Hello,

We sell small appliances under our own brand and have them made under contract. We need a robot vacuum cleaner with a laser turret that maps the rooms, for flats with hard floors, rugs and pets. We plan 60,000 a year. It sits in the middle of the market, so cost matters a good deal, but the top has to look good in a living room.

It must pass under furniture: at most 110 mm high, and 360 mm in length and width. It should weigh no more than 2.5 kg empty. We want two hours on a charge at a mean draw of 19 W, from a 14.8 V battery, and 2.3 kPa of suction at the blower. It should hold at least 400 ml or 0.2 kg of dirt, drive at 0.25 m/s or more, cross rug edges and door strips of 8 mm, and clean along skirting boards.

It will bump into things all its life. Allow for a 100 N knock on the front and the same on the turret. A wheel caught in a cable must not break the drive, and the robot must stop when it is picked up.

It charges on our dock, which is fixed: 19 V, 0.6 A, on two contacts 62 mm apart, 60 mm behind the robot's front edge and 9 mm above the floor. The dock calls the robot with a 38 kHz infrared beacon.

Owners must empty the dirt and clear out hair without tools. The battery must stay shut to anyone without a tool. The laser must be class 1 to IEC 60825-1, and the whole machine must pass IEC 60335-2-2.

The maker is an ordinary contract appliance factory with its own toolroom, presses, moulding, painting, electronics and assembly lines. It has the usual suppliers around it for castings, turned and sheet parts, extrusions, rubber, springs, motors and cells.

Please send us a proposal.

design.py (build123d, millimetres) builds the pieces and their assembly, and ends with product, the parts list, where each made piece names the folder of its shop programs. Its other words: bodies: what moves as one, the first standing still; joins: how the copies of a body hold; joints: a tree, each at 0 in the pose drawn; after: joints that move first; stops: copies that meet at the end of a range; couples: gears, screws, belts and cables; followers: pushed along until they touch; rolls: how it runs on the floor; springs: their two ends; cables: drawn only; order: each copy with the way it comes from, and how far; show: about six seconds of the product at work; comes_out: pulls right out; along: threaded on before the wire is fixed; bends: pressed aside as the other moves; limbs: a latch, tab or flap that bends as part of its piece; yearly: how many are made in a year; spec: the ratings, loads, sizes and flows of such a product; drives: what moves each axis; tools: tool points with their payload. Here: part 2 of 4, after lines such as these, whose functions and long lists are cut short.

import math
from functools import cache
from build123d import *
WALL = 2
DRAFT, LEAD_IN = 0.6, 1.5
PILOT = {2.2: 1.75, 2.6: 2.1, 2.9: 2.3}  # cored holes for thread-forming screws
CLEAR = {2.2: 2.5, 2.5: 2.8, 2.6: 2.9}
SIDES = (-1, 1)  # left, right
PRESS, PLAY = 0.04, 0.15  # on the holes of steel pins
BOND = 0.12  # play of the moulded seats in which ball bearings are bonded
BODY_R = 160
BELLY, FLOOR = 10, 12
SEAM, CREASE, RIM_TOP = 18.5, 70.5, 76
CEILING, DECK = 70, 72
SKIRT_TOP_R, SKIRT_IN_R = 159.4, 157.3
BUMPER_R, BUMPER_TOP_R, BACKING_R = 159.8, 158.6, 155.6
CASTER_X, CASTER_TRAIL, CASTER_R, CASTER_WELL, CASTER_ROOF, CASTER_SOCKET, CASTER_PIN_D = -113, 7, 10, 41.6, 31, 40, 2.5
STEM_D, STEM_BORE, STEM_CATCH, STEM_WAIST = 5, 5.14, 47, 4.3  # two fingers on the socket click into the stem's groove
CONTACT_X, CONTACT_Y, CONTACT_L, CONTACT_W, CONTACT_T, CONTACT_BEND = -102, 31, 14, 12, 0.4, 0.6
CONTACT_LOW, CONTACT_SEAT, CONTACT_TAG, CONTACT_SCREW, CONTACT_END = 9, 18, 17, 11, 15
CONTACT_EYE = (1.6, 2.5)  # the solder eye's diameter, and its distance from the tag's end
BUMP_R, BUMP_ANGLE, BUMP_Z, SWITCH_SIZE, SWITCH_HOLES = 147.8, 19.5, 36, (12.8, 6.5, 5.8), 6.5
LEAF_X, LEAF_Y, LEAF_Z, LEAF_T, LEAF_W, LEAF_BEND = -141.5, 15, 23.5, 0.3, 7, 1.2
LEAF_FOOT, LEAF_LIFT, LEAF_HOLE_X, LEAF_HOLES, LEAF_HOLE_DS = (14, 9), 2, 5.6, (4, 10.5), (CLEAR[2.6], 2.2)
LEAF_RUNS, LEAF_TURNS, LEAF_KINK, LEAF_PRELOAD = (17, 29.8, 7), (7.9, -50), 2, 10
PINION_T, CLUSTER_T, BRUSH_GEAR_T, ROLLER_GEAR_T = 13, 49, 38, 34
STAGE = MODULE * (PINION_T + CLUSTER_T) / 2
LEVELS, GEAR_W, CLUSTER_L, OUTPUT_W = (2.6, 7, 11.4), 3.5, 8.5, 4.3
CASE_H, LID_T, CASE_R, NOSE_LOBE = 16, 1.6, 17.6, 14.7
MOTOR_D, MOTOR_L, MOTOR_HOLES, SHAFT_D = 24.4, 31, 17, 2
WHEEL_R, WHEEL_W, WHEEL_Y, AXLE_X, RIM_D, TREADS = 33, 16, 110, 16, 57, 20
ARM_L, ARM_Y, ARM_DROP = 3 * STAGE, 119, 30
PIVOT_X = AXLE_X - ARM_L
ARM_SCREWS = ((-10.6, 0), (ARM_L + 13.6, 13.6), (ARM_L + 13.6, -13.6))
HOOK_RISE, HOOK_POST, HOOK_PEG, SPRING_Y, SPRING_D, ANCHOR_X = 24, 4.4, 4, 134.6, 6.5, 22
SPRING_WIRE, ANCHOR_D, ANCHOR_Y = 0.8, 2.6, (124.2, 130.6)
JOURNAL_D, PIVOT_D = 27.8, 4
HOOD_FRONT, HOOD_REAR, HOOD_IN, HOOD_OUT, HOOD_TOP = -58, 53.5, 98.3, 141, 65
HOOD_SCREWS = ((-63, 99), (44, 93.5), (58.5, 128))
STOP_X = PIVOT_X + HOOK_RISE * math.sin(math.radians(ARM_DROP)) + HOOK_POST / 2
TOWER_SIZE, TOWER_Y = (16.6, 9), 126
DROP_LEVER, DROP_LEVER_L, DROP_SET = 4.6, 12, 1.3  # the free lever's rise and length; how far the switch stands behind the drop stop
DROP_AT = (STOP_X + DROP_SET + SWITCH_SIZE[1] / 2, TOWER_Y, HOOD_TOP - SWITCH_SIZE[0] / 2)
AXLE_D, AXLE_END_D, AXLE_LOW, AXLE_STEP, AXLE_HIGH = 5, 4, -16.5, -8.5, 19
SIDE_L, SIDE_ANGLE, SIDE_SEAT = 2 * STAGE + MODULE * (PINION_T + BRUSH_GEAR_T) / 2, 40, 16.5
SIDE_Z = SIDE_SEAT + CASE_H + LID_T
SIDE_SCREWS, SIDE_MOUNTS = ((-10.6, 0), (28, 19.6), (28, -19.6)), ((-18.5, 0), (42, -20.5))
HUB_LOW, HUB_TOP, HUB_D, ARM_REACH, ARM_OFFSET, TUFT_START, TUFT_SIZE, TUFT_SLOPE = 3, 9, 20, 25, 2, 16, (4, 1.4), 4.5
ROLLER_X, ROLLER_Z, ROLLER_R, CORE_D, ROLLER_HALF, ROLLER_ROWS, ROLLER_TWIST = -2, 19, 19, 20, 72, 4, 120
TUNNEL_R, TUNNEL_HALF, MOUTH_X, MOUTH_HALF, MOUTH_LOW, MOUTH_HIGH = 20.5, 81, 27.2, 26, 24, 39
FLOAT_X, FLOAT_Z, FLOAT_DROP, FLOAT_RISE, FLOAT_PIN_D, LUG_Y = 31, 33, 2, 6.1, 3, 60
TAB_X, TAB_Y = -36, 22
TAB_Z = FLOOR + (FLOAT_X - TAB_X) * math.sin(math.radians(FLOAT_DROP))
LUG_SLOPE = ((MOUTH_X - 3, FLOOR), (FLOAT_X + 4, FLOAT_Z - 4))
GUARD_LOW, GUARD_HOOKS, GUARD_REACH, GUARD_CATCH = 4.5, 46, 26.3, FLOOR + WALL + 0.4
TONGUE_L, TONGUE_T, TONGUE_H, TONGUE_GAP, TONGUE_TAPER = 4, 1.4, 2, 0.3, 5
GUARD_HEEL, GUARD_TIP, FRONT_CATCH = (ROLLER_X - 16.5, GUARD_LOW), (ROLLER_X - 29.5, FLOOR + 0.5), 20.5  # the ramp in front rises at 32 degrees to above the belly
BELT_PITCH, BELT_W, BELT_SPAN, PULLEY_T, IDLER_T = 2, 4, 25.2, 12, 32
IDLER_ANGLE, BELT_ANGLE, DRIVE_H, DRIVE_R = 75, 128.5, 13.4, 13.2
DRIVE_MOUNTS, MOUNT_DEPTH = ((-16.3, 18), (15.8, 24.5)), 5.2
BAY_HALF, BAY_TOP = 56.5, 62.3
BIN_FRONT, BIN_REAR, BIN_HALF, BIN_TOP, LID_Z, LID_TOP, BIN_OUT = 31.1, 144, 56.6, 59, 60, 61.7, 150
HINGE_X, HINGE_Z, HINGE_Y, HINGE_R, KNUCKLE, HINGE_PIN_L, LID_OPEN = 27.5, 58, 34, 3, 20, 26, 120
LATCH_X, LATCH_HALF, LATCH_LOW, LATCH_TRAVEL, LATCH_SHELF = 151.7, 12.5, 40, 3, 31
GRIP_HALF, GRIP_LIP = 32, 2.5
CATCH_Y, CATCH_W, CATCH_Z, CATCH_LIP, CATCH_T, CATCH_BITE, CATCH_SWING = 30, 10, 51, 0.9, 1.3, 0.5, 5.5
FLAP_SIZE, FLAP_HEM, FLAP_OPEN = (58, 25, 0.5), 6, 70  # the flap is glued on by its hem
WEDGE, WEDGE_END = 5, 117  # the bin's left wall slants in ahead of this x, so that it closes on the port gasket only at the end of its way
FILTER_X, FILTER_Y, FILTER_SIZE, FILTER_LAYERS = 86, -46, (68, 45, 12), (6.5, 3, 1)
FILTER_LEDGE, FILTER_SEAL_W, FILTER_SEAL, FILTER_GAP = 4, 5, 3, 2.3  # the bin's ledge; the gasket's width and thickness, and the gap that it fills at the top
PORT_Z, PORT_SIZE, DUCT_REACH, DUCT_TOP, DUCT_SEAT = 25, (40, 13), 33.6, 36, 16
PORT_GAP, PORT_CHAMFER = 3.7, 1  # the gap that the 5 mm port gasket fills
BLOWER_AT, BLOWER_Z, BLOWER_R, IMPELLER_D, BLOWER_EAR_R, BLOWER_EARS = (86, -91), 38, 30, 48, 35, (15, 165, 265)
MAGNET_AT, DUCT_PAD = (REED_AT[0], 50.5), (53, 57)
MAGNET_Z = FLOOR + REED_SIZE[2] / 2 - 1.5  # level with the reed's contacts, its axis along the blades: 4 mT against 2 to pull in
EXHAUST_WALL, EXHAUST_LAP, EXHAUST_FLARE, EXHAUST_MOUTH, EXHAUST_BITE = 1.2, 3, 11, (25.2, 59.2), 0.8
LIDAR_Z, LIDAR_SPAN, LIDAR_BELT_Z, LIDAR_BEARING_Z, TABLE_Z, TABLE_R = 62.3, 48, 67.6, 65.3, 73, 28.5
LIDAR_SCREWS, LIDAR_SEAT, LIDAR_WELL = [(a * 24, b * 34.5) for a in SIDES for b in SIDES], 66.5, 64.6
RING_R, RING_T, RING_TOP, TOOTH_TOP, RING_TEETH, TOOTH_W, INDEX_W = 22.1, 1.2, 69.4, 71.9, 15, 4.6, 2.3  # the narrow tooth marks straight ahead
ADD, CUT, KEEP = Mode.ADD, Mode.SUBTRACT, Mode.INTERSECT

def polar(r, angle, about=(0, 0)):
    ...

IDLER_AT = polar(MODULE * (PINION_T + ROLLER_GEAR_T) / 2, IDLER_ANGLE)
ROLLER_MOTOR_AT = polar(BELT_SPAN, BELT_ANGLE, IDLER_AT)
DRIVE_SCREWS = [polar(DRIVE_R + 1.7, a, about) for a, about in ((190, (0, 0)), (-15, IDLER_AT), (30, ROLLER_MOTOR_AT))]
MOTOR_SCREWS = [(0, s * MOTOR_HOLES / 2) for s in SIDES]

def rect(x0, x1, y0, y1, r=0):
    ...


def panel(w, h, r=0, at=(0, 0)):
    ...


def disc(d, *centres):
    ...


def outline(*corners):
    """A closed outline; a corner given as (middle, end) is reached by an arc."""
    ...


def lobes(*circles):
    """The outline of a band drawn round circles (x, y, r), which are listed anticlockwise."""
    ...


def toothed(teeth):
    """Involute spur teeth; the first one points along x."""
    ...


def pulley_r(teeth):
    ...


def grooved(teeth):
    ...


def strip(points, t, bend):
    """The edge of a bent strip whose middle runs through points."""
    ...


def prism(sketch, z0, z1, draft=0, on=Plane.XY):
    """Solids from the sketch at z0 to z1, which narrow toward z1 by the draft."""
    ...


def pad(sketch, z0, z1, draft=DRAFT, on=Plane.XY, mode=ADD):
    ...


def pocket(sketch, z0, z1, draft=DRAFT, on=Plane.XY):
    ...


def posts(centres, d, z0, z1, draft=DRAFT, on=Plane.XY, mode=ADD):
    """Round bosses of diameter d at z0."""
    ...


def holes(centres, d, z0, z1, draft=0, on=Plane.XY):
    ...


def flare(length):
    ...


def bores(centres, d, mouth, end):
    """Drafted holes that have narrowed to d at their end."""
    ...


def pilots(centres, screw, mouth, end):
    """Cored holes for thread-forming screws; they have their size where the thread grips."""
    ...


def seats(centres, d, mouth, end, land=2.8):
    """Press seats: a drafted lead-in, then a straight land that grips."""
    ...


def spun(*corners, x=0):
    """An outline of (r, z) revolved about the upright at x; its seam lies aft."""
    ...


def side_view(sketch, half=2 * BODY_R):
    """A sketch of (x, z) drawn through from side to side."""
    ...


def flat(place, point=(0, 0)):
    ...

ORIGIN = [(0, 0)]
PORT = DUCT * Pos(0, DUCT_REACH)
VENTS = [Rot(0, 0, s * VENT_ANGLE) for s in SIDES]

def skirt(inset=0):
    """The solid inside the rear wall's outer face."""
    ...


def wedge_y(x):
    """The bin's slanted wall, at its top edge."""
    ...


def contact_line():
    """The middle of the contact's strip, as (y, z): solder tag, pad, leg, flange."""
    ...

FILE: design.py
@cache
def make_charging_contact():
    with BuildPart() as p:
        pad(strip(contact_line(), CONTACT_T, CONTACT_BEND), -CONTACT_L / 2, CONTACT_L / 2, 0, Plane.YZ)
        holes([(0, CONTACT_SCREW)], CLEAR[2.6], CONTACT_SEAT - 1, CONTACT_SEAT + 1)
        holes([(0, CONTACT_TAG - CONTACT_EYE[1])], CONTACT_EYE[0], CONTACT_W, 0, on=Plane.XZ)
    return p.part


def leaf_line():
    """The middle of the leaf's blade, from its root; it bends toward -x, the bumper."""
    points, heading = [(LEAF_T / 2, 0)], 90
    for run, turn in zip(LEAF_RUNS, (*LEAF_TURNS, 0)):
        points.append(polar(run, heading, points[-1]))
        heading += turn
    return points


def leaf_foot_line():
    """The middle of the leaf's foot, as (x, z), from the blade's lower edge."""
    return (LEAF_T / 2, LEAF_LIFT), (LEAF_T / 2, LEAF_T / 2), (LEAF_FOOT[1], LEAF_T / 2)


@cache
def make_bumper_leaf(side):
    with BuildPart() as p:
        pad(strip(leaf_line(), LEAF_T, LEAF_KINK), LEAF_LIFT, LEAF_LIFT + LEAF_W, 0)
        pad(strip(leaf_foot_line(), LEAF_T, LEAF_BEND), -LEAF_FOOT[0], 0, 0, Plane.XZ)
        for y, d in zip(LEAF_HOLES, LEAF_HOLE_DS):
            holes([(LEAF_HOLE_X, y)], d, 0, LEAF_T)
        if side < 0:
            mirror(about=Plane.XZ, mode=Mode.REPLACE)
    return p.part


# ================================================================ Caster
FORK_TOP, FORK_HUB, FORK_CHEEK, STEM_HEAD, STEM_COLLAR, STEM_TOP, BORE_WAIST = 24, CASTER_ROOF - 0.05, 7.3, 1.2, 8, 50.5, 2
STEM_SEAT = FORK_TOP - WALL - 0.3  # the fork turns on the stem, between its head and the well's roof
FORK_D, FORK_RIM, CHEEK_R, SKID_NOSE, SKID_ANGLE = CASTER_WELL - 2, CASTER_R + 3, 6, -16.7, 30
SKID_LOW = CASTER_R - CHEEK_R
SKID_HEEL = SKID_NOSE + (FORK_RIM - SKID_LOW) / math.tan(math.radians(SKID_ANGLE))


@cache
def make_caster_fork():
    with BuildPart() as p:
        posts(ORIGIN, FORK_D, FORK_RIM, FORK_TOP)
        holes(ORIGIN, CASTER_WELL - 5.4, FORK_RIM, FORK_TOP - WALL, DRAFT)
        # the cheeks run forward as skids, which lift the nose onto a sill ahead of the wheel
        for s in SIDES:
            cheek = outline((SKID_NOSE, FORK_RIM), (SKID_HEEL, SKID_LOW), (CASTER_TRAIL, SKID_LOW), (polar(CHEEK_R, -45, (CASTER_TRAIL, CASTER_R)), (CASTER_TRAIL + CHEEK_R, CASTER_R)),
                            (CASTER_TRAIL + 7, FORK_TOP - 1), (SKID_NOSE, FORK_TOP - 1))
            add(side_view(cheek) & prism(rect(-20, 20, s * (FORK_CHEEK - 0.1), s * (FORK_CHEEK + 2.8)), FORK_TOP, 0, DRAFT)[0])
        fillet(p.edges().filter_by(Axis.X).group_by(Axis.Z)[-1], WALL / 2)  # the cheeks' roots
        posts(ORIGIN, 9, FORK_TOP, FORK_HUB)
        bores(ORIGIN, STEM_D + PLAY, FORK_TOP - WALL, FORK_HUB)
        holes([(CASTER_TRAIL, CASTER_R)], CASTER_PIN_D - PRESS, -12, 12, on=Plane.XZ)
    return p.part


@cache
def make_caster_wheel():
    half = FORK_CHEEK - 0.3
    with BuildPart() as p:
        add(spun((0, -half), (CASTER_R - 2, -half), ((CASTER_R - 0.5, -half / 2), (CASTER_R, 0)), ((CASTER_R - 0.5, half / 2), (CASTER_R - 2, half)), (0, half)))
        for s in SIDES:
            bores(ORIGIN, CASTER_PIN_D + PLAY, s * half, BORE_WAIST)
            add(spun((3.2, s * half), (CASTER_R - 3.6, s * half), (CASTER_R - 3.8, s), (3.4, s)), mode=CUT)
    return p.part


STEM_PROFILE = ((0, STEM_SEAT - STEM_HEAD), (STEM_COLLAR / 2, STEM_SEAT - STEM_HEAD), (STEM_COLLAR / 2, STEM_SEAT), (STEM_D / 2, STEM_SEAT), (STEM_D / 2, STEM_TOP - 1), (STEM_D / 2 - 0.6, STEM_TOP), (0, STEM_TOP))
STEM_GROOVE = (STEM_WAIST - 0.1, STEM_CATCH - 1.3, STEM_CATCH + 0.9)


@cache
def make_caster_stem():
    with BuildPart() as p:
        add(spun(*STEM_PROFILE))
        pocket(disc(STEM_COLLAR) - disc(STEM_GROOVE[0]), *STEM_GROOVE[1:], 0)
    return p.part


# ================================================================ Gears and gear cases
PIN_D, PIN_SEAT, PIN_LOW = 2, 1.97, 0.8
LID_SEAT_D, PIN_FLOAT = PIN_D + 0.02, 0.3  # the pins' seats in the lid; the second pin's room each way along its slot
STATIONS = [(STAGE, 0), (2 * STAGE, 0)]


@cache
def make_pinion():
    with BuildPart() as p:
        pad(toothed(PINION_T), 0, GEAR_W + 0.9, 0)
        holes(ORIGIN, SHAFT_D - 0.05, 0, GEAR_W + 1)
    return p.part


@cache
def make_cluster_gear():
    with BuildPart() as p:
        pad(toothed(CLUSTER_T), 0, GEAR_W, 0)
        holes(ORIGIN, 23.5, GEAR_W, 1.8)
        pad(toothed(PINION_T), 1.8, CLUSTER_L, 0)
        holes(ORIGIN, PIN_D + 0.12, 0, CLUSTER_L)
    return p.part


@cache
def make_wheel_gear():
    with BuildPart() as p:
        pad(toothed(CLUSTER_T), 0, OUTPUT_W, 0)
        pocket(disc(23.5) - disc(10), OUTPUT_W, WALL, 0)
        holes(ORIGIN, AXLE_D - 0.05, 0, OUTPUT_W)
    return p.part


def case_outline(length, end_r, inset=0):
    circles = [(0, 0, NOSE_LOBE), (STAGE, 0, CASE_R), (2 * STAGE, 0, CASE_R), (length, 0, end_r), (2 * STAGE, 0, CASE_R), (STAGE, 0, CASE_R)]
    circles = circles if end_r < CASE_R else [circles[k] for k in (0, 1, 3, 5)]
    return lobes(*[(x, y, r - inset) for x, y, r in circles])


def gear_case(length, end_r, screws):
    """The tub that both kinds of drive share: motor plate at z = 0, pins' seats, bosses for the lid."""
    pad(case_outline(length, end_r), 0, CASE_H)
    pocket(case_outline(length, end_r, 1.7), CASE_H, WALL)
    posts(screws, 5.8, 0, CASE_H)
    posts(STATIONS[:1], 5, WALL, LEVELS[0] - 0.1, 0)
    posts(STATIONS[1:], 5, WALL, LEVELS[1] - 0.1)
    holes(STATIONS, PIN_SEAT, PIN_LOW, CASE_H)
    pilots(screws, 2.2, CASE_H, CASE_H - 7)
    holes(screws, 2.6, 0, CASE_H - 8.2, DRAFT)
    holes(ORIGIN, 6.4, 0, WALL)
    holes(MOTOR_SCREWS, CLEAR[2.5], 0, WALL)


def gear_lid(length, end_r, screws):
    pad(case_outline(length, end_r, 0.2) + disc(5.6, *screws), CASE_H, CASE_H + LID_T, 0)
    posts(STATIONS[:1], 5, CASE_H, LEVELS[0] + CLUSTER_L + 0.2)
    posts(STATIONS[1:], 5, CASE_H, LEVELS[1] + CLUSTER_L + 0.2, 0)
    # the first pin locates the lid; the second, which stands deep in the case, lies in a slot along the line of the pins
    mouth, end = LEVELS[1] + CLUSTER_L, PIN_LOW + CASE_H
    bores(STATIONS[:1], LID_SEAT_D, LEVELS[0] + CLUSTER_L, end)
    pocket(lobes(*[(STATIONS[1][0] + s * PIN_FLOAT, 0, (LID_SEAT_D + flare(end - mouth)) / 2) for s in SIDES]), mouth, end)
    holes(screws, CLEAR[2.2], CASE_H, CASE_H + LID_T)


BUSH_D, BUSH_L, BUSH_LOW, AXLE_COLLAR = 8, 4, -8, 6.6


@cache
def make_wheel_arm(side):
    sleeve_end, shoulder, axle = HOOD_IN - 1 - ARM_Y, HOOD_IN + 2.5 - ARM_Y, [(ARM_L, 0)]
    with BuildPart() as p:
        gear_case(ARM_L, CASE_R, ARM_SCREWS)
        # the sleeve round the motor is the inboard journal
        posts(ORIGIN, 2 * NOSE_LOBE + 0.2, 0, shoulder, 0.8)
        posts(ORIGIN, JOURNAL_D, shoulder, sleeve_end, 1)
        holes(ORIGIN, MOTOR_D + 0.9, sleeve_end, 0, 0.9)
        # seat of the axle's bush; spacer under the last gear
        posts(axle, 12, 0, BUSH_LOW)
        seats(axle, BUSH_D - 2 * PRESS, BUSH_LOW, BUSH_LOW + BUSH_L)
        posts(axle, 9, WALL, LEVELS[1] - 0.4)
        holes(axle, AXLE_D + 0.8, LEVELS[1], BUSH_LOW, DRAFT)
        # the spring's peg, on a post that is also the drop stop
        pad(lobes((0, CASE_R - 3, 7), (0, HOOK_RISE, 3.4)) - disc(2 * NOSE_LOBE - 2), 0, WALL, 0)
        posts([(0, HOOK_RISE)], HOOK_POST, WALL, 12)
        pad(rect(-0.8, 0.8, NOSE_LOBE - 1, HOOK_RISE), WALL, 11.5)
        pad(Pos(0, HOOK_RISE) * Rot(0, 0, -30) * rect(-0.9, 0.9, -HOOK_RISE, 0) - disc(2 * NOSE_LOBE - 2), 0, 11.5)  # the stay that takes the spring's pull
        posts([(0, HOOK_RISE)], HOOK_PEG, 12, HOOD_OUT - ARM_Y - 2.9)
        if side > 0:
            mirror(about=Plane.XZ, mode=Mode.REPLACE)
    return p.part


@cache
def make_arm_lid():
    top = CASE_H + LID_T
    with BuildPart() as p:
        gear_lid(ARM_L, CASE_R, ARM_SCREWS)
        posts(ORIGIN, 8, top, HOOD_OUT - ARM_Y - 2.4, 0)
        posts(ORIGIN, 8, CASE_H, 10.5)
        seats(ORIGIN, PIVOT_D - PRESS, top + 2, 12, land=5)
        posts([(ARM_L, 0)], 9, top, AXLE_HIGH + 0.2, 0)
        holes([(ARM_L, 0)], AXLE_D + 0.1, CASE_H, AXLE_HIGH + 1)
    return p.part


AXLE_PROFILE = ((0, AXLE_LOW), (AXLE_END_D / 2 - 0.3, AXLE_LOW), (AXLE_END_D / 2, AXLE_LOW + 0.3), (AXLE_END_D / 2, AXLE_STEP - 0.8), (AXLE_D / 2, AXLE_STEP),
                (AXLE_D / 2, LEVELS[1] - 0.2), (AXLE_COLLAR / 2, LEVELS[1] - 0.2), (AXLE_COLLAR / 2, LEVELS[2]), (AXLE_D / 2, LEVELS[2]), (AXLE_D / 2, AXLE_HIGH - 0.3), (AXLE_D / 2 - 0.3, AXLE_HIGH), (0, AXLE_HIGH))


@cache
def make_axle():
    with BuildPart() as p:
        add(spun(*AXLE_PROFILE))
    return p.part


@cache
def make_wheel():
    """Its closed face, z = 0, is inboard."""
    hub = ARM_Y - WHEEL_Y + WHEEL_W / 2 + BUSH_LOW - 0.3
    with BuildPart() as p:
        posts(ORIGIN, RIM_D, 0, WHEEL_W)
        holes(ORIGIN, RIM_D - 4, WHEEL_W, WALL, DRAFT)
        posts(ORIGIN, 9, WALL, hub)
        pad([Rot(0, 0, k * 60) * rect(3, RIM_D / 2 - 1, -0.6, 0.6) for k in range(6)], WALL, hub - 1)
        seats(ORIGIN, AXLE_END_D - 0.05, hub, 0, land=6)
        holes(ORIGIN, AXLE_D + 0.1, hub - 1, hub)
    return p.part


@cache
def make_tyre():
    with BuildPart() as p:
        posts(ORIGIN, 2 * WHEEL_R, 0, WHEEL_W, 0)
        posts(ORIGIN, RIM_D, 0, WHEEL_W, mode=CUT)
        # two staggered rows of tread
        for row, z in enumerate((0, WHEEL_W)):
            pocket([Rot(0, 0, (k + row / 2) * 360 / TREADS) * rect(WHEEL_R - 1.8, WHEEL_R + 1, -1.7, 1.7) for k in range(TREADS)], z, WHEEL_W / 2 + (row - 0.5) * 2, 0)
    return p.part


def hood_notch():
    """The seat of the arm's sleeve, open below, from the side."""
    r = JOURNAL_D / 2 + 0.1
    return outline((PIVOT_X - r - 0.3, FLOOR), (PIVOT_X + r + 0.3, FLOOR), (PIVOT_X + r, WHEEL_R), ((PIVOT_X, WHEEL_R + r), (PIVOT_X - r, WHEEL_R)))


def drop_switch_room(side=1):
    """The upright switch's seat, the room for its tags behind it, and the window for its lever ahead of it."""
    x, y, (_, height, thick), floor = DROP_AT[0], side * TOWER_Y, SWITCH_SIZE, HOOD_TOP - SWITCH_SIZE[0]
    seat = panel(height + 0.2, thick + 0.2, at=(x, y)) + rect(x, x + height / 2 + 5.5, y - 1.9, y + 1.9)
    return prism(seat, HOOD_TOP, floor, DRAFT) + prism(rect(STOP_X - DROP_LEVER, x - height / 2 + 0.3, y - 2.3, y + 2.3), HOOD_TOP, WHEEL_R + CASE_R, DRAFT)


@cache
def make_wheel_housing(side):
    """Built for the right side."""
    roof, x, y, anchor_z = HOOD_TOP - WALL, STOP_X + TOWER_SIZE[0] / 2 - 0.1, TOWER_Y, WHEEL_R + HOOK_RISE
    with BuildPart() as p:
        pad(rect(HOOD_FRONT, HOOD_REAR, HOOD_IN, HOOD_OUT, 4), SEAM, HOOD_TOP)
        for ear, root in zip(HOOD_SCREWS, ((HOOD_FRONT + 4, HOOD_IN + 5), (HOOD_SCREWS[1][0], HOOD_IN + 4), (HOOD_REAR - 4, HOOD_SCREWS[2][1]))):
            pad(lobes((*ear, 3.8), (*root, 4)), SEAM, SEAM + WALL, 0)
        pocket(rect(HOOD_FRONT + WALL, HOOD_REAR - WALL, HOOD_IN + WALL, HOOD_OUT - WALL, 2), SEAM, roof)
        holes(HOOD_SCREWS, CLEAR[2.6], SEAM, SEAM + WALL)
        pocket(panel(36, WHEEL_W + 2, 2, (AXLE_X, WHEEL_Y)), roof, HOOD_TOP, 0)
        pocket(hood_notch(), -HOOD_IN + 1, -HOOD_IN - 3, 0, Plane.XZ)
        # the tower stops the arm both ways and holds the drop switch, which the arm's post trips in the last 3 mm of the wheel's drop
        pad(panel(*TOWER_SIZE, at=(x, y)), roof + 1, WHEEL_R + CASE_R)
        pad(rect(x - 4.5, x - 2.5, HOOD_IN + 1, y - 4), roof + 1, WHEEL_R + CASE_R + 1)
        add(drop_switch_room(), mode=CUT)
        # the window through which the spring is hooked on; its anchor; the pivot hole
        pocket(rect(PIVOT_X - 7, ANCHOR_X + 7, SPRING_Y - SPRING_D / 2 - 0.3, SPRING_Y + SPRING_D / 2 + 0.2, 1), roof, HOOD_TOP, 0)
        pad(rect(ANCHOR_X - 2.4, ANCHOR_X + 2.4, *ANCHOR_Y), roof + 1, anchor_z - 2.8)
        holes([(ANCHOR_X, anchor_z)], PILOT[2.6], -SPRING_Y, 1 - ANCHOR_Y[0], on=Plane.XZ)
        holes([(ANCHOR_X, anchor_z)], CLEAR[2.5], -HOOD_OUT, -SPRING_Y, on=Plane.XZ)
        holes([(PIVOT_X, WHEEL_R)], PIVOT_D + PLAY, -HOOD_OUT, -HOOD_OUT + 3, on=Plane.XZ)
        if side < 0:
            mirror(about=Plane.XZ, mode=Mode.REPLACE)
    return p.part


@cache
def make_spring(outer, wire, length):
    with BuildPart() as p:
        pad(disc(outer) - disc(outer - 2 * wire), 0, length, 0)
    return p.part


SIDE_END_R, BRUSH_SHAFT_D, NECK = 14.3, 6.8, (4.8, 3.6)


@cache
def make_side_case(side):
    with BuildPart() as p:
        gear_case(SIDE_L, SIDE_END_R, SIDE_SCREWS)
        for x, y in SIDE_MOUNTS:
            pad(lobes((x, y, 3.8), (x * 0.7 if y == 0 else x, y * 0.7, 4)) - case_outline(SIDE_L, SIDE_END_R, 1), 0, WALL, 0)
        holes(SIDE_MOUNTS, CLEAR[2.6], 0, WALL)
        posts([(SIDE_L + 2.4, 0)], 3.6, WALL, LEVELS[2] - 0.15)  # backs the output gear while the brush is pressed on
        if side < 0:
            mirror(about=Plane.XZ, mode=Mode.REPLACE)
    return p.part


@cache
def make_side_lid():
    with BuildPart() as p:
        gear_lid(SIDE_L, SIDE_END_R, SIDE_SCREWS)
        posts([(SIDE_L, 0)], 10.1, CASE_H + LID_T, SIDE_Z - HUB_TOP - 1)
        holes([(SIDE_L, 0)], BRUSH_SHAFT_D + 0.2, CASE_H, SIDE_Z, DRAFT)
    return p.part


@cache
def make_brush_gear():
    """Its split end clicks into the side brush."""
    shoulder, catch, tip, x = SIDE_Z - HUB_TOP, SIDE_Z - HUB_LOW - 2.2, SIDE_Z - HUB_LOW - 0.2, NECK[0] / 2
    with BuildPart() as p:
        pad(toothed(BRUSH_GEAR_T), LEVELS[2], LEVELS[2] + OUTPUT_W, 0)
        posts(ORIGIN, BRUSH_SHAFT_D, LEVELS[2] + OUTPUT_W, shoulder)
        pocket(disc(17) - disc(BRUSH_SHAFT_D), LEVELS[2], LEVELS[2] + 2.2, 0)
        half = [(x, shoulder), (x, catch), (x + 0.45, catch), (x + 0.45, catch + 0.4), (x - 0.5, tip)]
        add(side_view(outline(*half, *[(-u, z) for u, z in half[::-1]]), NECK[1] / 2))
        pocket(panel(1.5, 8), tip, shoulder - 2.5)
        holes(ORIGIN, 3, LEVELS[2], shoulder - 4, DRAFT)
    return p.part


# ================================================================ Roller module
SQUARE, FLANGE_D, CAP_W, CAP_GAP = 5.5, 27, 12, 0.2


def mouth_duct(reach=MOUTH_X):
    return prism(rect(-MOUTH_HALF, MOUTH_HALF, MOUTH_LOW, MOUTH_HIGH, 2), reach, ROLLER_X, DRAFT, Plane.YZ)[0]


def tunnel(r, half):
    arch = outline((ROLLER_X - r - 0.1, FLOOR), (ROLLER_X + r + 0.1, FLOOR), (ROLLER_X + r, ROLLER_Z), ((ROLLER_X, ROLLER_Z + r), (ROLLER_X - r, ROLLER_Z)))
    return side_view(arch) & prism(panel(4 * r, 2 * half), FLOOR, DECK, DRAFT)[0]


def bearing_notches():
    """Room in the end walls for the bearing boss and the bearing cap."""
    arch = outline((ROLLER_X - 10, FLOOR), (ROLLER_X + 10, FLOOR), (ROLLER_X + 9.7, ROLLER_Z), ((ROLLER_X, ROLLER_Z + 9.7), (ROLLER_X - 9.7, ROLLER_Z)))
    return prism(arch, TUNNEL_HALF - WALL - 1, TUNNEL_HALF, on=Plane.XZ) + prism(panel(CAP_W + 0.4, 6, at=(ROLLER_X, TUNNEL_HALF - 1)), FLOOR, ROLLER_Z + CAP_W / 2 + 0.05, DRAFT)


def tabs(front=TAB_X):
    return [rect(front, ROLLER_X, s * (TAB_Y - 5), s * (TAB_Y + 5)) for s in SIDES]


@cache
def make_roller_housing():
    mounts, wall_y = [(ROLLER_X + u, ROLLER_Z + v) for u, v in DRIVE_MOUNTS], TUNNEL_HALF - WALL
    with BuildPart() as p:
        add(tunnel(TUNNEL_R + WALL, TUNNEL_HALF + 0.4))
        pad(panel(2 * TUNNEL_R + 8, 2 * TUNNEL_HALF, at=(ROLLER_X, 0)), FLOOR, FLOOR + WALL, 0)
        # the roller rides on its bristles; these tabs catch the housing on the chassis when it is lifted
        pad(tabs(), TAB_Z, TAB_Z + WALL, 0)
        pad(tabs(ROLLER_X - TUNNEL_R - 4), FLOOR, TAB_Z, 0)
        # ribs on which the guard's front hooks catch
        pad([rect(ROLLER_X - TUNNEL_R - 4, ROLLER_X - TUNNEL_R, y - 0.7, y + 0.7) for y in (s * GUARD_HOOKS + v for s in SIDES for v in (-2.5, 2.5))], FLOOR + WALL, FRONT_CATCH - 0.4)
        # duct and mouth
        pad(rect(ROLLER_X, MOUTH_X - 1, -MOUTH_HALF - 2.4, MOUTH_HALF + 2.4), FLOOR, MOUTH_HIGH + WALL)
        pad(rect(MOUTH_X - 2.3, MOUTH_X + 1, -MOUTH_HALF - 8.6, MOUTH_HALF + 8.6), FLOOR, MOUTH_HIGH + 6.2)
        pocket(rect(MOUTH_X, MOUTH_X + 2, -LUG_Y, LUG_Y), FLOOR, DECK, 0)
        pocket(rect(ROLLER_X + TUNNEL_R + WALL, MOUTH_X - WALL, -MOUTH_HALF, MOUTH_HALF), FLOOR, MOUTH_LOW - WALL)
        # lugs for the float pins
        lug = side_view(outline((ROLLER_X, FLOOR), *LUG_SLOPE, (FLOAT_X + 3.8, FLOAT_Z + 4), (ROLLER_X, FLOAT_Z + 4)))
        add([lug & s for s in prism([rect(ROLLER_X, FLOAT_X + 9, s * LUG_Y, s * (LUG_Y + 4)) for s in SIDES], FLOOR, DECK, DRAFT)])
        # bosses for the drive case
        for x, z in mounts:
            add(side_view(outline((x - 2.4, z - 12), (x + 2.4, z - 12), (x + 2.2, z), ((x, z + 2.2), (x - 2.2, z)))) & prism(rect(-BODY_R, BODY_R, -TUNNEL_HALF - 1, -TUNNEL_HALF + 7), FLOOR, DECK, DRAFT)[0])
        pocket(rect(-BODY_R, BODY_R, -TUNNEL_HALF - 2, -TUNNEL_HALF), FLOOR, DECK, 0)
        add([tunnel(TUNNEL_R, wall_y), mouth_duct()], mode=CUT)
        holes(mounts, PILOT[2.2], TUNNEL_HALF, TUNNEL_HALF - MOUNT_DEPTH, on=Plane.XZ)
        holes([(FLOAT_X, FLOAT_Z)], FLOAT_PIN_D - PRESS, -LUG_Y - 5, LUG_Y + 5, on=Plane.XZ)
        add(bearing_notches(), mode=CUT)
    return p.part


GUARD_HOOK_AT = [(ROLLER_X + s * GUARD_REACH, b * GUARD_HOOKS, s, catch) for s, catch in zip(SIDES, (FRONT_CATCH, GUARD_CATCH)) for b in SIDES]


def guard_windows():
    """Under each hook's barb."""
    return [prism(rect(x - s * 1.5, x - s * 3.6, y - 4.5, y + 4.5), GUARD_LOW, catch)[0] for x, y, s, catch in GUARD_HOOK_AT]


def under_ramp():
    return side_view(outline(GUARD_HEEL, GUARD_TIP, (GUARD_TIP[0], GUARD_LOW)), TUNNEL_HALF)

@cache
def make_roller_guard():
    plate, wall_y, (heel, _), (tip, rise) = GUARD_LOW + WALL, TUNNEL_HALF - WALL, GUARD_HEEL, GUARD_TIP
    with BuildPart() as p:
        tail = ROLLER_X + GUARD_REACH
        add(side_view(outline(GUARD_HEEL, (tail - 5, GUARD_LOW), (tail, GUARD_LOW + 1), (tail, plate), (heel, plate)), TUNNEL_HALF))
        pad(panel(2 * TUNNEL_R + 4, 2 * TUNNEL_HALF, at=(ROLLER_X, 0)), plate, FLOOR)
        pocket(panel(2 * TUNNEL_R, 2 * wall_y, at=(ROLLER_X, 0)), FLOOR, plate)
        # a sill meets the ramp, and lifts the head about its pins
        add(side_view(outline(GUARD_HEEL, (heel + 0.3, plate), (tip + 2, rise + 1), (tip, rise + 1), GUARD_TIP), TUNNEL_HALF))
        pocket(rect(ROLLER_X - 15.5, ROLLER_X + TUNNEL_R - 0.06, -wall_y + 2.5, wall_y - 2.5, 1), GUARD_LOW, plate, 0)
        # the idle end carries the bearing cap; the driven end clears the bearing boss
        pad(panel(CAP_W - 1, 1.6, at=(ROLLER_X, TUNNEL_HALF - 1)), FLOOR, ROLLER_Z - CAP_W / 2 - 0.05, 0)
        holes([(ROLLER_X, ROLLER_Z)], 19.6, wall_y - 1, TUNNEL_HALF, on=Plane.XZ)
        # a tongue in each corner stands inside the housing's walls and locates the guard
        for a, b in [(a, b) for a in SIDES for b in SIDES]:
            x, y = ROLLER_X + a * TUNNEL_R, b * (wall_y - TONGUE_GAP)
            pad(rect(x + a, x - a * (TONGUE_L + 0.1), y + b, y - b * (TONGUE_T + 0.1)), plate, FLOOR)
            pad(rect(x, x - a * TONGUE_L, y, y - b * TONGUE_T), FLOOR, FLOOR + TONGUE_H, TONGUE_TAPER)
        # four snap hooks, with windows under their barbs; a ramp under each barb lets go at a firm pull
        for x, y, s, catch in GUARD_HOOK_AT:
            root = catch - GUARD_CATCH + plate
            hook = outline(*[(x - s * u, z) for u, z in ((0.3, root - 1), (0.5, catch + 2.6), (1.2, catch + 2.6), (2.3, catch + 0.4), (2.3, catch), (1.6, catch - 0.5), (1.5, root), (1.5, root - 1))])
            add(side_view(hook) & prism(panel(8, 8, at=(x, y)), GUARD_LOW, DECK, DRAFT)[0])
            pocket(rect(x - s * 1.5, x - s * 3.6, y - 4.5, y + 4.5), root, GUARD_LOW, -DRAFT)
        add(under_ramp(), mode=CUT)
    return p.part


def drive_outline(inset=0):
    return lobes((0, 0, DRIVE_R - inset), (*IDLER_AT, DRIVE_R + 0.3 - inset), (*ROLLER_MOTOR_AT, DRIVE_R - 0.2 - inset))


ROLLER_MOTOR = Pos(*ROLLER_MOTOR_AT) * Rot(0, 0, BELT_ANGLE)
DRIVE_LEVEL, BELT_Z, STUB_D = 2.5, 8, 5


@cache
def make_drive_case():
    with BuildPart() as p:
        pad(drive_outline(), 0, DRIVE_H)
        pad([lobes((*DRIVE_MOUNTS[1], 3), (*IDLER_AT, 9))], 0, WALL, 0)
        pocket(drive_outline(1.5), DRIVE_H, WALL)
        posts(DRIVE_SCREWS, 5.6, 0, DRIVE_H)
        pilots(DRIVE_SCREWS, 2.2, DRIVE_H, DRIVE_H - 7)
        holes(DRIVE_SCREWS, 2.6, 0, DRIVE_H - 8.2, DRAFT)
        holes(DRIVE_MOUNTS, CLEAR[2.2], 0, WALL)
        # seat of the 6700 bearing, with a shoulder
        posts(ORIGIN, 19, 0, -3, 0)
        seats(ORIGIN, 15 + BOND, WALL, -2)
        holes(ORIGIN, 13.4, -2, -3, 5)
        holes([IDLER_AT], PIN_SEAT, 0, WALL)
        holes([ROLLER_MOTOR_AT], 6.4, 0, WALL)
        holes([flat(ROLLER_MOTOR, s) for s in MOTOR_SCREWS], CLEAR[2.5], 0, WALL)
    return p.part


@cache
def make_drive_lid():
    with BuildPart() as p:
        pad(drive_outline(0.2) + disc(5.4, *DRIVE_SCREWS), DRIVE_H, DRIVE_H + LID_T, 0)
        holes(DRIVE_SCREWS, CLEAR[2.2], DRIVE_H, DRIVE_H + LID_T)
        holes(ORIGIN, STUB_D + 0.2, DRIVE_H, DRIVE_H + LID_T)
        posts([IDLER_AT], 5, DRIVE_H + LID_T, DRIVE_H + LID_T + 1)
        holes([IDLER_AT], PIN_D + 0.02, DRIVE_H, DRIVE_H + LID_T - 0.3)
    return p.part


@cache
def make_roller_gear():
    """With the square socket that turns the roller."""
    with BuildPart() as p:
        pad(toothed(ROLLER_GEAR_T), DRIVE_LEVEL, DRIVE_LEVEL + 4, 0)
        posts(ORIGIN, 12, DRIVE_LEVEL, WALL, 0)
        posts(ORIGIN, 10.03, WALL, -4.6, 0)
        pocket(disc(15) - disc(7), DRIVE_LEVEL + 4, DRIVE_LEVEL + 2.4, 0)
        posts(ORIGIN, STUB_D + flare(DRIVE_H - DRIVE_LEVEL - 4), DRIVE_LEVEL + 4, DRIVE_H + LID_T)
        holes(ORIGIN, 2.6, 0, DRIVE_H, DRAFT)
        pocket(Rot(0, 0, 45 - ROLLER_PHASE) * panel(SQUARE + 0.35, SQUARE + 0.35), -4.6, 2.2)
    return p.part


ROLLER_PHASE = IDLER_ANGLE - 180 / ROLLER_GEAR_T  # a gap faces the idler's first tooth


@cache
def make_idler():
    """Pinion and belt pulley in one."""
    with BuildPart() as p:
        pad(toothed(PINION_T), WALL + 0.15, BELT_Z - 1, 0)
        posts(ORIGIN, 2 * pulley_r(IDLER_T) + 2, BELT_Z - 1, BELT_Z - 0.1, 0)
        pad(grooved(IDLER_T), BELT_Z - 0.1, DRIVE_H - 0.8, 0)
        pocket(disc(14.6) - disc(5.6), DRIVE_H, BELT_Z + 0.6)
        posts(ORIGIN, 4.4, BELT_Z, DRIVE_H - 0.15, 0)
        bores(ORIGIN, PIN_D + 0.12, DRIVE_H, WALL)
    return p.part


@cache
def make_motor_pulley():
    with BuildPart() as p:
        pad(grooved(PULLEY_T), BELT_Z - 2, BELT_Z + BELT_W + 0.1, 0)
        posts(ORIGIN, 2 * pulley_r(PULLEY_T) + 2.4, BELT_Z + BELT_W + 0.1, DRIVE_H - 0.4, 0)
        holes(ORIGIN, SHAFT_D - 0.05, 0, DRIVE_H)
    return p.part


CORE_BORE = CORE_D - 3.6


def core_bores():
    """The core's hollow, and the small one in its square end."""
    return [Solid.make_cone(CORE_BORE / 2, CORE_BORE / 2 - 1.3, 2 * ROLLER_HALF, Plane.XY.offset(-ROLLER_HALF)), Solid.make_cone(1.35, 1.25, TUNNEL_HALF - 0.5 - ROLLER_HALF, Plane.XY.offset(ROLLER_HALF))]


@cache
def make_roller_core():
    with BuildPart() as p:
        posts(ORIGIN, CORE_D, -ROLLER_HALF, ROLLER_HALF + 2, 0)
        add(spun((0, ROLLER_HALF + 1.6), (FLANGE_D / 2, ROLLER_HALF + 2), (FLANGE_D / 2, ROLLER_HALF + 3.2), (0, ROLLER_HALF + 3.6)))  # hair shield
        # the square drives by a short land; its tapered end lets the roller tilt out of the socket
        square, land = Rot(0, 0, 45) * panel(SQUARE, SQUARE), TUNNEL_HALF - 2.4
        pad(square, ROLLER_HALF + 3, land, 0)
        pad(square, land, TUNNEL_HALF + 1.5, 8)
        add(core_bores(), mode=CUT)
    return p.part


@cache
def make_roller_plug():
    """Closes the core's idle end, at z = 0, and holds the stub pin."""
    with BuildPart() as p:
        posts(ORIGIN, FLANGE_D, -1.6, 0, 0)
        posts(ORIGIN, CORE_BORE + 0.08, 0, 7, 0.52)
        pocket(disc(CORE_BORE - 3.2) - disc(6.6), 7, 0.2)
        holes(ORIGIN, 2.95, -1.6, 5)
    return p.part


@cache
def make_bearing_cap():
    """z = 0 is the inside of the housing's end wall."""
    with BuildPart() as p:
        posts(ORIGIN, 20, -CAP_GAP, -4.6)
        pocket(disc(16.8) - disc(10.4), -4.6, -1.8, 0)
        pad(panel(CAP_W, CAP_W, 1), -CAP_GAP, 2.8, 0)
        holes(ORIGIN, 6.96, -4.6, -1.4)
        holes(ORIGIN, 5.6, -1.4, 1.2)
    return p.part


# ================================================================ Bin and air path
def bin_outline(inset=0):
    front, rear, side = BIN_FRONT + inset, BIN_REAR - inset, BIN_HALF - inset
    with BuildSketch() as s:
        Polygon((front, side), (front, wedge_y(front) + inset), (WEDGE_END, -side), (rear, -side), (rear, side), align=None)
        fillet([v for v in s.vertices() if abs(v.X - WEDGE_END) > 1], 3 - 0.75 * inset)
    return s.sketch


def bin_outside():
    return prism(bin_outline(), BIN_TOP, FLOOR, DRAFT)[0]


def bin_inlet(reach=1):
    """Drawn from so far outside the wall."""
    return prism(rect(-MOUTH_HALF, MOUTH_HALF, MOUTH_LOW, MOUTH_HIGH, 2), BIN_FRONT - reach, BIN_FRONT + 3, on=Plane.YZ)[0]


PORT_WALL = Plane(PORT * Pos(0, PORT_GAP, PORT_Z) * Plane.XZ.location)  # the slanted wall's outer face, at the outlet


def bin_outlet(grow=0, depth=3):
    """Straight across, from outside to so deep behind the slanted wall's face."""
    across = prism(panel(PORT_SIZE[0] + 2 * grow, PORT_SIZE[1] + 2 * grow, 2 + grow, (PORT_WALL.origin.X, PORT_Z)), 0, 2 * BODY_R, on=Plane.XZ)[0]
    return across & prism(panel(BODY_R, BODY_R), -depth, 2 * BODY_R, on=PORT_WALL)[0]


@cache
def make_bin():
    (length, _, depth), floor = FILTER_SIZE, FLOOR + WALL
    with BuildPart() as p:
        add(bin_outside())
        pocket(bin_outline(WALL), BIN_TOP, floor)
        # the filter's slot squeezes its gasket onto a ledge at the sides and below; the lid's gasket shuts the top
        across = lambda half, y0, y1: rect(FILTER_X - half, FILTER_X + half, y0, y1)
        pad(across(length / 2 + 2.6, -BIN_HALF, FILTER_Y + depth + 2.8) & bin_outline(1), floor, BIN_TOP)
        pocket(across(length / 2 + 0.6, FILTER_Y - FILTER_GAP, FILTER_Y + depth + 0.6), BIN_TOP, floor, 0.55)
        pad([panel(1, 1, at=(FILTER_X + s * (length / 2 - 0.9), FILTER_Y + depth + 0.55)) for s in SIDES], floor, BIN_TOP - 2, 0)  # upright ribs behind the frame
        pocket(across(length / 2 - FILTER_LEDGE, -BIN_HALF, FILTER_Y) & bin_outline(WALL), BIN_TOP, floor + FILTER_LEDGE)
        pocket(rect(WEDGE_END - 8, FILTER_X + length / 2 + 0.6, -BIN_HALF, FILTER_Y - FILTER_GAP - WALL) & bin_outline(WALL), BIN_TOP, floor)  # cored behind the ledge
        pocket(rect(FILTER_X - 16, WEDGE_END - 6, -BIN_HALF, FILTER_Y - FILTER_GAP - 0.9) & bin_outline(WALL + 0.5), floor + FILTER_LEDGE, floor)
        pocket(across(length / 2 - 2.5, FILTER_Y, FILTER_Y + depth + 4), BIN_TOP, floor)
        # the magnet's pedestal, cored from below
        posts([MAGNET_AT], 9.4, floor, MAGNET_Z + 3)
        holes([MAGNET_AT], 6.1, MAGNET_Z, MAGNET_Z + 3)
        holes([MAGNET_AT], 5.6, FLOOR, MAGNET_Z - WALL, DRAFT)
        # lips for the lid's catches
        pad([rect(BIN_REAR - 1, BIN_REAR + CATCH_LIP, y - CATCH_W / 2, y + CATCH_W / 2) for y in (-CATCH_Y, CATCH_Y)], BIN_TOP, CATCH_Z)
        # hinge lugs
        lug = outline((BIN_FRONT + 1, HINGE_Z - 8), (BIN_FRONT + 1, BIN_TOP), (HINGE_X + 2.8, BIN_TOP), (polar(HINGE_R, 110, (HINGE_X, HINGE_Z)), polar(HINGE_R, 220, (HINGE_X, HINGE_Z))))
        for y in (s * HINGE_Y + k * (KNUCKLE / 2 + 1.8) for s in SIDES for k in SIDES):
            pad(lug, y - 1.5, y + 1.5, 0, Plane.XZ)
        holes([(HINGE_X, HINGE_Z)], PIN_D + PLAY, -BIN_HALF, BIN_HALF, on=Plane.XZ)
        add([bin_inlet(), bin_outlet()], mode=CUT)
        # the outlet's edge is chamfered, to ride onto its gasket
        pocket(panel(PORT_SIZE[0] + 2 * PORT_CHAMFER + 0.8, PORT_SIZE[1] + 2 * PORT_CHAMFER + 0.8, PORT_CHAMFER + 2.4), 0.4, -PORT_CHAMFER - 0.4, 45, PORT_WALL)
    return p.part


CATCH_X = BIN_REAR + CATCH_LIP + 0.15  # the inner face of the catches' legs
CATCH_BARB = CATCH_X - 0.2 - CATCH_BITE


def catch_windows():
    """From the lid's top down to the ramp of each catch's barb."""
    over = side_view(outline((BIN_REAR - 1, CATCH_Z - 0.4), (CATCH_BARB, CATCH_Z - 0.4), (CATCH_X, CATCH_Z + 0.2), (CATCH_X + 1, DECK), (BIN_REAR - 1, DECK)))
    return [w & over for w in prism([rect(BIN_REAR - 0.7, CATCH_X, y - CATCH_W / 2 + 1.5, y + CATCH_W / 2 - 1.5) for y in (-CATCH_Y, CATCH_Y)], LID_TOP, CATCH_Z - 1, DRAFT)]


@cache
def make_bin_lid():
    tail = (BIN_FRONT - HINGE_X - 1.5) / math.sin(math.radians(LID_OPEN - 90))
    with BuildPart() as p:
        pad(rect(BIN_FRONT, BIN_REAR - 0.5, -BIN_HALF + 0.3, BIN_HALF - 0.3, 3), LID_Z, LID_TOP, 0)
        pad(rect(BIN_REAR - 7.5, BIN_REAR - 6, -30, 30), LID_Z, LID_Z - 3)
        # two catches, each with a thumb tab; their ramped barbs let go at a firm lift
        back = CATCH_X + CATCH_T
        leg = outline((CATCH_BARB, LID_Z), (CATCH_BARB, CATCH_Z - 0.8), (CATCH_X + 0.3, CATCH_Z - 2.6), (back - 0.15, CATCH_Z - 2.6), (back, LID_Z))
        for y in (-CATCH_Y, CATCH_Y):
            pad(rect(BIN_REAR - 1, back + 2.5, y - CATCH_W / 2 - 1, y + CATCH_W / 2 + 1), LID_Z, LID_TOP, 0)
            add(side_view(leg) & prism(panel(8, CATCH_W - 3.2, at=(CATCH_X, y)), LID_Z, FLOOR, DRAFT)[0])
        add(catch_windows(), mode=CUT)
        # hinge lugs; their tails stop the lid on the bin's wall
        lug = lobes((HINGE_X - tail, HINGE_Z, 1.5), (HINGE_X, HINGE_Z, HINGE_R)) + rect(HINGE_X, HINGE_X + HINGE_R, HINGE_Z, LID_TOP) + rect(HINGE_X, BIN_FRONT + 1, LID_Z, LID_TOP)
        pad([rect(HINGE_X, BIN_FRONT + 1, s * HINGE_Y - KNUCKLE / 2, s * HINGE_Y + KNUCKLE / 2) for s in SIDES], LID_Z, LID_TOP, 0)
        for y in (s * HINGE_Y + k * (KNUCKLE / 2 - 1.5) for s in SIDES for k in SIDES):
            pad(lug, y - 1.5, y + 1.5, 0, Plane.XZ)
        holes([(HINGE_X, HINGE_Z)], PIN_SEAT, -BIN_HALF, BIN_HALF, on=Plane.XZ)
    return p.part


PAD_HALF, PAD_LOW, PAD_HIGH, BARB_HALF = 10.5, 43.5, 56, 7


def fascia_notches():
    """Room in the fascia's roof for the lid's catches, and for a fingertip behind each."""
    return prism([rect(y - 9, y + 9, LID_TOP - WALL - 1, DECK) for y in (-CATCH_Y, CATCH_Y)], BIN_REAR - 1, BIN_REAR + 9.5, DRAFT, Plane.YZ)


def grip_window():
    return prism(rect(-GRIP_HALF + 1, GRIP_HALF - 1, FLOOR + WALL + 0.5, LATCH_SHELF - 1.6 - GRIP_LIP, 3), BODY_R + 1, BODY_R - 8, DRAFT, Plane.YZ)[0]


@cache
def make_bin_fascia():
    front, low, roof = BIN_REAR - 1, FLOOR + 0.3, LID_TOP - WALL
    along = lambda sketch, draft=DRAFT: prism(sketch, front, BODY_R + 1, draft, Plane.YZ)[0]
    with BuildPart() as p:
        add(along(rect(-BIN_HALF + 0.4, BIN_HALF - 0.4, low, LID_TOP + 0.1)) & skirt())
        add(along(rect(-BIN_HALF + 2.4, BIN_HALF - 2.4, low + WALL, roof + 0.1)) & skirt(2.2), mode=CUT)
        # the latch's guides and the nest of its spring; under them the grip, where the fingers hook behind a lip
        ribs = [rect(s * (LATCH_HALF + 0.2), s * (LATCH_HALF + 1.8), LATCH_SHELF - 1, roof + 1) for s in SIDES] + [rect(-GRIP_HALF - 1.6, GRIP_HALF + 1.6, LATCH_SHELF - 1.6, LATCH_SHELF + 0.1)]
        ribs += [rect(s * GRIP_HALF, s * (GRIP_HALF + 1.6), low + 1, LATCH_SHELF - 1) for s in SIDES]
        ribs += [rect(s * 3.5, s * 4.8, LATCH_SHELF - 1, LATCH_SHELF + 3) for s in SIDES]
        for rib in prism(ribs, BODY_R, front, DRAFT, Plane.YZ):
            add(rib & skirt(1))
        pocket(rect(-PAD_HALF - 0.3, PAD_HALF + 0.3, PAD_LOW - LATCH_TRAVEL, PAD_HIGH + 0.3, 1), BODY_R - 4, BODY_R + 1, 0, Plane.YZ)
        pocket(rect(-BARB_HALF - 0.5, BARB_HALF + 0.5, roof - 1, DECK), front, SKIRT_IN_R, DRAFT, Plane.YZ)
        add([grip_window(), *fascia_notches()], mode=CUT)
        add([bin_outside(), *prism(rect(BIN_FRONT, BIN_REAR, -BODY_R, BODY_R), BIN_TOP, DECK)], mode=CUT)
    return p.part


@cache
def make_latch():
    split, back, top = LATCH_X + 1, SKIRT_IN_R - 0.4, LID_TOP - WALL - 0.05
    face = rect(-LATCH_HALF, LATCH_HALF, LATCH_LOW, top, 1)
    with BuildPart() as p:
        pad(face, split, back - 0.2, on=Plane.YZ)
        pad(face, split, BIN_REAR + 0.3, on=Plane.YZ)
        pad(rect(-PAD_HALF, PAD_HALF, PAD_LOW, PAD_HIGH, 1), back - 0.2, BODY_R - 0.3, DRAFT, Plane.YZ)
        pocket(rect(-LATCH_HALF + 1.8, LATCH_HALF - 1.8, LATCH_LOW + 1.8, top - 1.8), BIN_REAR, BODY_R - 5.6, on=Plane.YZ)
        pocket(rect(-PAD_HALF + 1.6, PAD_HALF - 1.6, PAD_LOW + 1.6, PAD_HIGH - 1.4, 1), BODY_R, BODY_R - 4, on=Plane.YZ)  # the thumb's hold
        # the barb, with its lead-in toward the robot, and the spring's tongue
        barb = outline((split, top - 1), (back, top - 1), (back, BAY_TOP + 1.8), (back - 0.6, BAY_TOP + 1.8), (split, BAY_TOP - 0.8))
        add(side_view(barb) & prism(rect(-BARB_HALF, BARB_HALF, 0, DECK), split, BODY_R, DRAFT, Plane.YZ)[0])
        pad(panel(3.4, 3, at=(LATCH_X, 0)), LATCH_LOW + 1, LATCH_LOW - 2.5, 0)
    return p.part


@cache
def make_filter_frame():
    length, height, depth = FILTER_SIZE
    with BuildPart() as p:
        pad(panel(length, height, 1.5), 0, depth)
        pocket(panel(length - 3, height - 3), depth, 1.4)
        pocket([panel(19, 17.5, 1, (i * 20.8, j * 9.7)) for i in (-1, 0, 1) for j in SIDES], 0, 1.4, 0)
    return p.part


DUCT_EARS = [a + WEDGE for a in BLOWER_EARS]
DUCT_SCREWS = [polar(BLOWER_EAR_R, a) for a in DUCT_EARS]


def duct_outline(inset=0):
    return lobes((0, 0, 23 - inset), (22, DUCT_REACH - 3, 4 - inset), (-22, DUCT_REACH - 3, 4 - inset))


def duct_port():
    return prism(panel(*PORT_SIZE, 2, (0, PORT_Z)), -DUCT_REACH, -DUCT_REACH + 3, on=Plane.XZ)[0]


@cache
def make_suction_duct():
    """Built about the blower's axis, with its port toward +y."""
    with BuildPart() as p:
        pad(duct_outline(), DUCT_SEAT, DUCT_TOP + 1)
        pad(duct_outline(), DUCT_SEAT, FLOOR + 1)  # its foot sinks into the duct gasket
        pocket(duct_outline(2.8), FLOOR, DUCT_TOP - 1.2)
        pocket(rect(-BODY_R, BODY_R, DUCT_REACH, BODY_R), FLOOR, DECK, 0)
        # webs out to the three screw tubes
        for angle in DUCT_EARS:
            add(prism(Rot(0, 0, angle) * rect(0, BLOWER_EAR_R, -1, 1) - duct_outline(1.5), DUCT_SEAT, DUCT_TOP, DRAFT))
        posts(DUCT_SCREWS, 5.8, DUCT_SEAT, BLOWER_Z + 1)
        for end in (DUCT_SEAT, BLOWER_Z + 1):
            pilots(DUCT_SCREWS, 2.6, end, (DUCT_SEAT + BLOWER_Z + 1) / 2)
        holes(ORIGIN, 28, DUCT_TOP - 2, DUCT_TOP + 1)
        add(duct_port(), mode=CUT)
    return p.part


SCROLL_H, OUTLET = 17, (-21, -33, 18)  # the height of the blower's scroll, without the motor; its outlet's middle x, end y and width
FOAM_R = BACKING_R - 2.2


def beyond_foam():
    """All that lies beyond the exhaust duct's rim, which sinks into the left vent's foam."""
    return prism(VENTS[0] * rect(FOAM_R + EXHAUST_BITE, 2 * BODY_R, -BODY_R, BODY_R), -BODY_R, BODY_R)[0]


@cache
def make_exhaust_duct():
    """It fits over the blower's outlet, and flares to the height of the left vent's slots."""
    x, end, low = BLOWER_AT[0] + OUTLET[0], BLOWER_AT[1] + OUTLET[1], BLOWER_Z + 1
    start, far, slope = end + EXHAUST_LAP, end - 30, math.tan(math.radians(DRAFT))

    def funnel(t):
        lower = [(start, low - t), (end - 0.5 + t / 2, low - t - EXHAUST_LAP * slope), (end - EXHAUST_FLARE + t / 2, EXHAUST_MOUTH[0] - t), (far, EXHAUST_MOUTH[0] - t - 20 * slope)]
        upper = [(start, low + SCROLL_H + t), (end - 0.5, low + SCROLL_H + t + EXHAUST_LAP * slope), (end - EXHAUST_FLARE, EXHAUST_MOUTH[1] + t), (far, EXHAUST_MOUTH[1] + t + 20 * slope)]
        half = OUTLET[2] / 2 + t
        plan = outline((x - half, start), (x + half, start), (x + half + (start - far) * slope, far), (x - half - (start - far) * slope, far))
        return prism(outline(*lower, *upper[::-1]), 0, BODY_R, on=Plane.YZ)[0] & prism(plan, 0, DECK)[0]

    with BuildPart() as p:
        add(funnel(EXHAUST_WALL + 0.05))
        add([funnel(0.05), beyond_foam()], mode=CUT)
    return p.part


LID_SEAL_W = 4.5
LID_SEAL_OPEN = (FILTER_Y + FILTER_SIZE[2] + 2, BIN_HALF - 0.3 - LID_SEAL_W)  # from y to y: the gasket covers the filter's top
DIE_SHIFT = {"lid gasket": sum(LID_SEAL_OPEN) / 2}  # openings that lie off the middle
DIE_NOSE = {"duct gasket": 26}  # larger radii at the two corners toward -y
# Die-cut pieces: outside (width, height) or diameter, opening, thickness
DIE_CUT = {
    "mouth gasket": ((2 * MOUTH_HALF + 16, MOUTH_HIGH - MOUTH_LOW + 12), (2 * MOUTH_HALF, MOUTH_HIGH - MOUTH_LOW), 6),
    "port gasket": ((PORT_SIZE[0] + 12, PORT_SIZE[1] + 12), PORT_SIZE, 5),
    "lid gasket": ((BIN_REAR - BIN_FRONT - 0.5, 2 * BIN_HALF - 0.6), (BIN_REAR - BIN_FRONT - 0.5 - 2 * LID_SEAL_W, LID_SEAL_OPEN[1] - LID_SEAL_OPEN[0]), 1.5),
    "filter gasket": (FILTER_SIZE[:2], (FILTER_SIZE[0] - 2 * FILTER_SEAL_W, FILTER_SIZE[1] - 2 * FILTER_SEAL_W), FILTER_SEAL),
    "duct gasket": (DUCT_PAD, None, 1.5),
    "blower gasket": (42, 30, 3),
    "exhaust foam": ((50, 38), None, 3),
    "sponge filter": ((FILTER_SIZE[0] - 3.1, FILTER_SIZE[1] - 3.1), None, FILTER_LAYERS[1]),
    "antibacterial mat": ((FILTER_SIZE[0] - 3, FILTER_SIZE[1] - 3), None, FILTER_LAYERS[2]),
    "felt washer": (13, BRUSH_SHAFT_D, 1),
    "inlet flap": (FLAP_SIZE[:2], None, FLAP_SIZE[2]),
    "floor lip": ((2 * TUNNEL_HALF - 12, 10), None, 1),
}
DIE_CORNER = 1


@cache
def make_die_cut(name):
    shape = lambda size: panel(*size, DIE_CORNER) if isinstance(size, tuple) else disc(size)
    outside, opening, thickness = DIE_CUT[name]
    with BuildPart() as p:
        pad(shape(outside), 0, thickness, 0)
        if name in DIE_NOSE:
            pad(rect(-outside[0] / 2, outside[0] / 2, -outside[1] / 2, 2 * outside[1], DIE_NOSE[name]), 0, thickness, 0, mode=KEEP)
        if opening:
            pocket(Pos(0, DIE_SHIFT.get(name, 0)) * shape(opening), 0, thickness, 0)
    return p.part


# ================================================================ Lidar
LIDAR_MOTOR = Pos(-LIDAR_SPAN, 0)


def belt_groove(r):
    """The groove for the round belt, in a rim of radius r + 1."""
    return spun((r, LIDAR_BELT_Z - 0.45), (r + 1.2, LIDAR_BELT_Z - 1.25), (r + 1.2, LIDAR_BELT_Z + 1.25), (r, LIDAR_BELT_Z + 0.45))


@cache
def make_lidar_base():
    plate = LIDAR_Z + WALL
    with BuildPart() as p:
        corners = [(*LIDAR_SCREWS[k], 5) for k in (0, 2, 3, 1)]
        pad(lobes((-LIDAR_SPAN, 0, 13.5), *corners[:2], (0, 0, 32), *corners[2:]), LIDAR_Z, plate, 0)
        posts(LIDAR_SCREWS, 8.4, plate, LIDAR_SEAT)
        holes(LIDAR_SCREWS, 5.4, LIDAR_Z, LIDAR_WELL, DRAFT)
        holes(LIDAR_SCREWS, CLEAR[2.6], LIDAR_WELL, LIDAR_SEAT)
        # spigot for the 6805 bearing; the fixed coil sits inside it
        posts(ORIGIN, 27.8, plate, LIDAR_BEARING_Z, 5)
        posts(ORIGIN, 25 - BOND, LIDAR_BEARING_Z, LIDAR_BEARING_Z + 2.8, 0)
        posts(ORIGIN, 25 - BOND, LIDAR_BEARING_Z + 2.8, LIDAR_BEARING_Z + 6.4, LEAD_IN)
        chamfer(p.edges().sort_by(Axis.Z)[-1], 0.4)
        holes(ORIGIN, 21, TABLE_Z, plate + 2, DRAFT)
        holes(ORIGIN, 17, plate + 2, LIDAR_Z, DRAFT)
        pocket(rect(-LIDAR_SPAN + 14, 0, -1.5, 1.5), LIDAR_Z, LIDAR_Z + 1, 0)  # groove for the coil's lead
        # the toothed ring from which the head reads its bearing and its speed
        ring = prism(disc(2 * RING_R + RING_T) - disc(2 * RING_R - RING_T), plate, TOOTH_TOP, DRAFT)[0]
        teeth = [Rot(0, 0, 90 + k * 360 / RING_TEETH) * panel(6, TOOTH_W if k else INDEX_W, at=(RING_R, 0)) for k in range(RING_TEETH)]
        add([ring & s for s in prism(teeth, RING_TOP, TOOTH_TOP, DRAFT) + prism(disc(2 * TABLE_R), plate, RING_TOP)])
        holes([flat(LIDAR_MOTOR)], 6.4, LIDAR_Z, plate)
        holes([flat(LIDAR_MOTOR, s) for s in MOTOR_SCREWS], CLEAR[2.5], LIDAR_Z, plate)
    return p.part
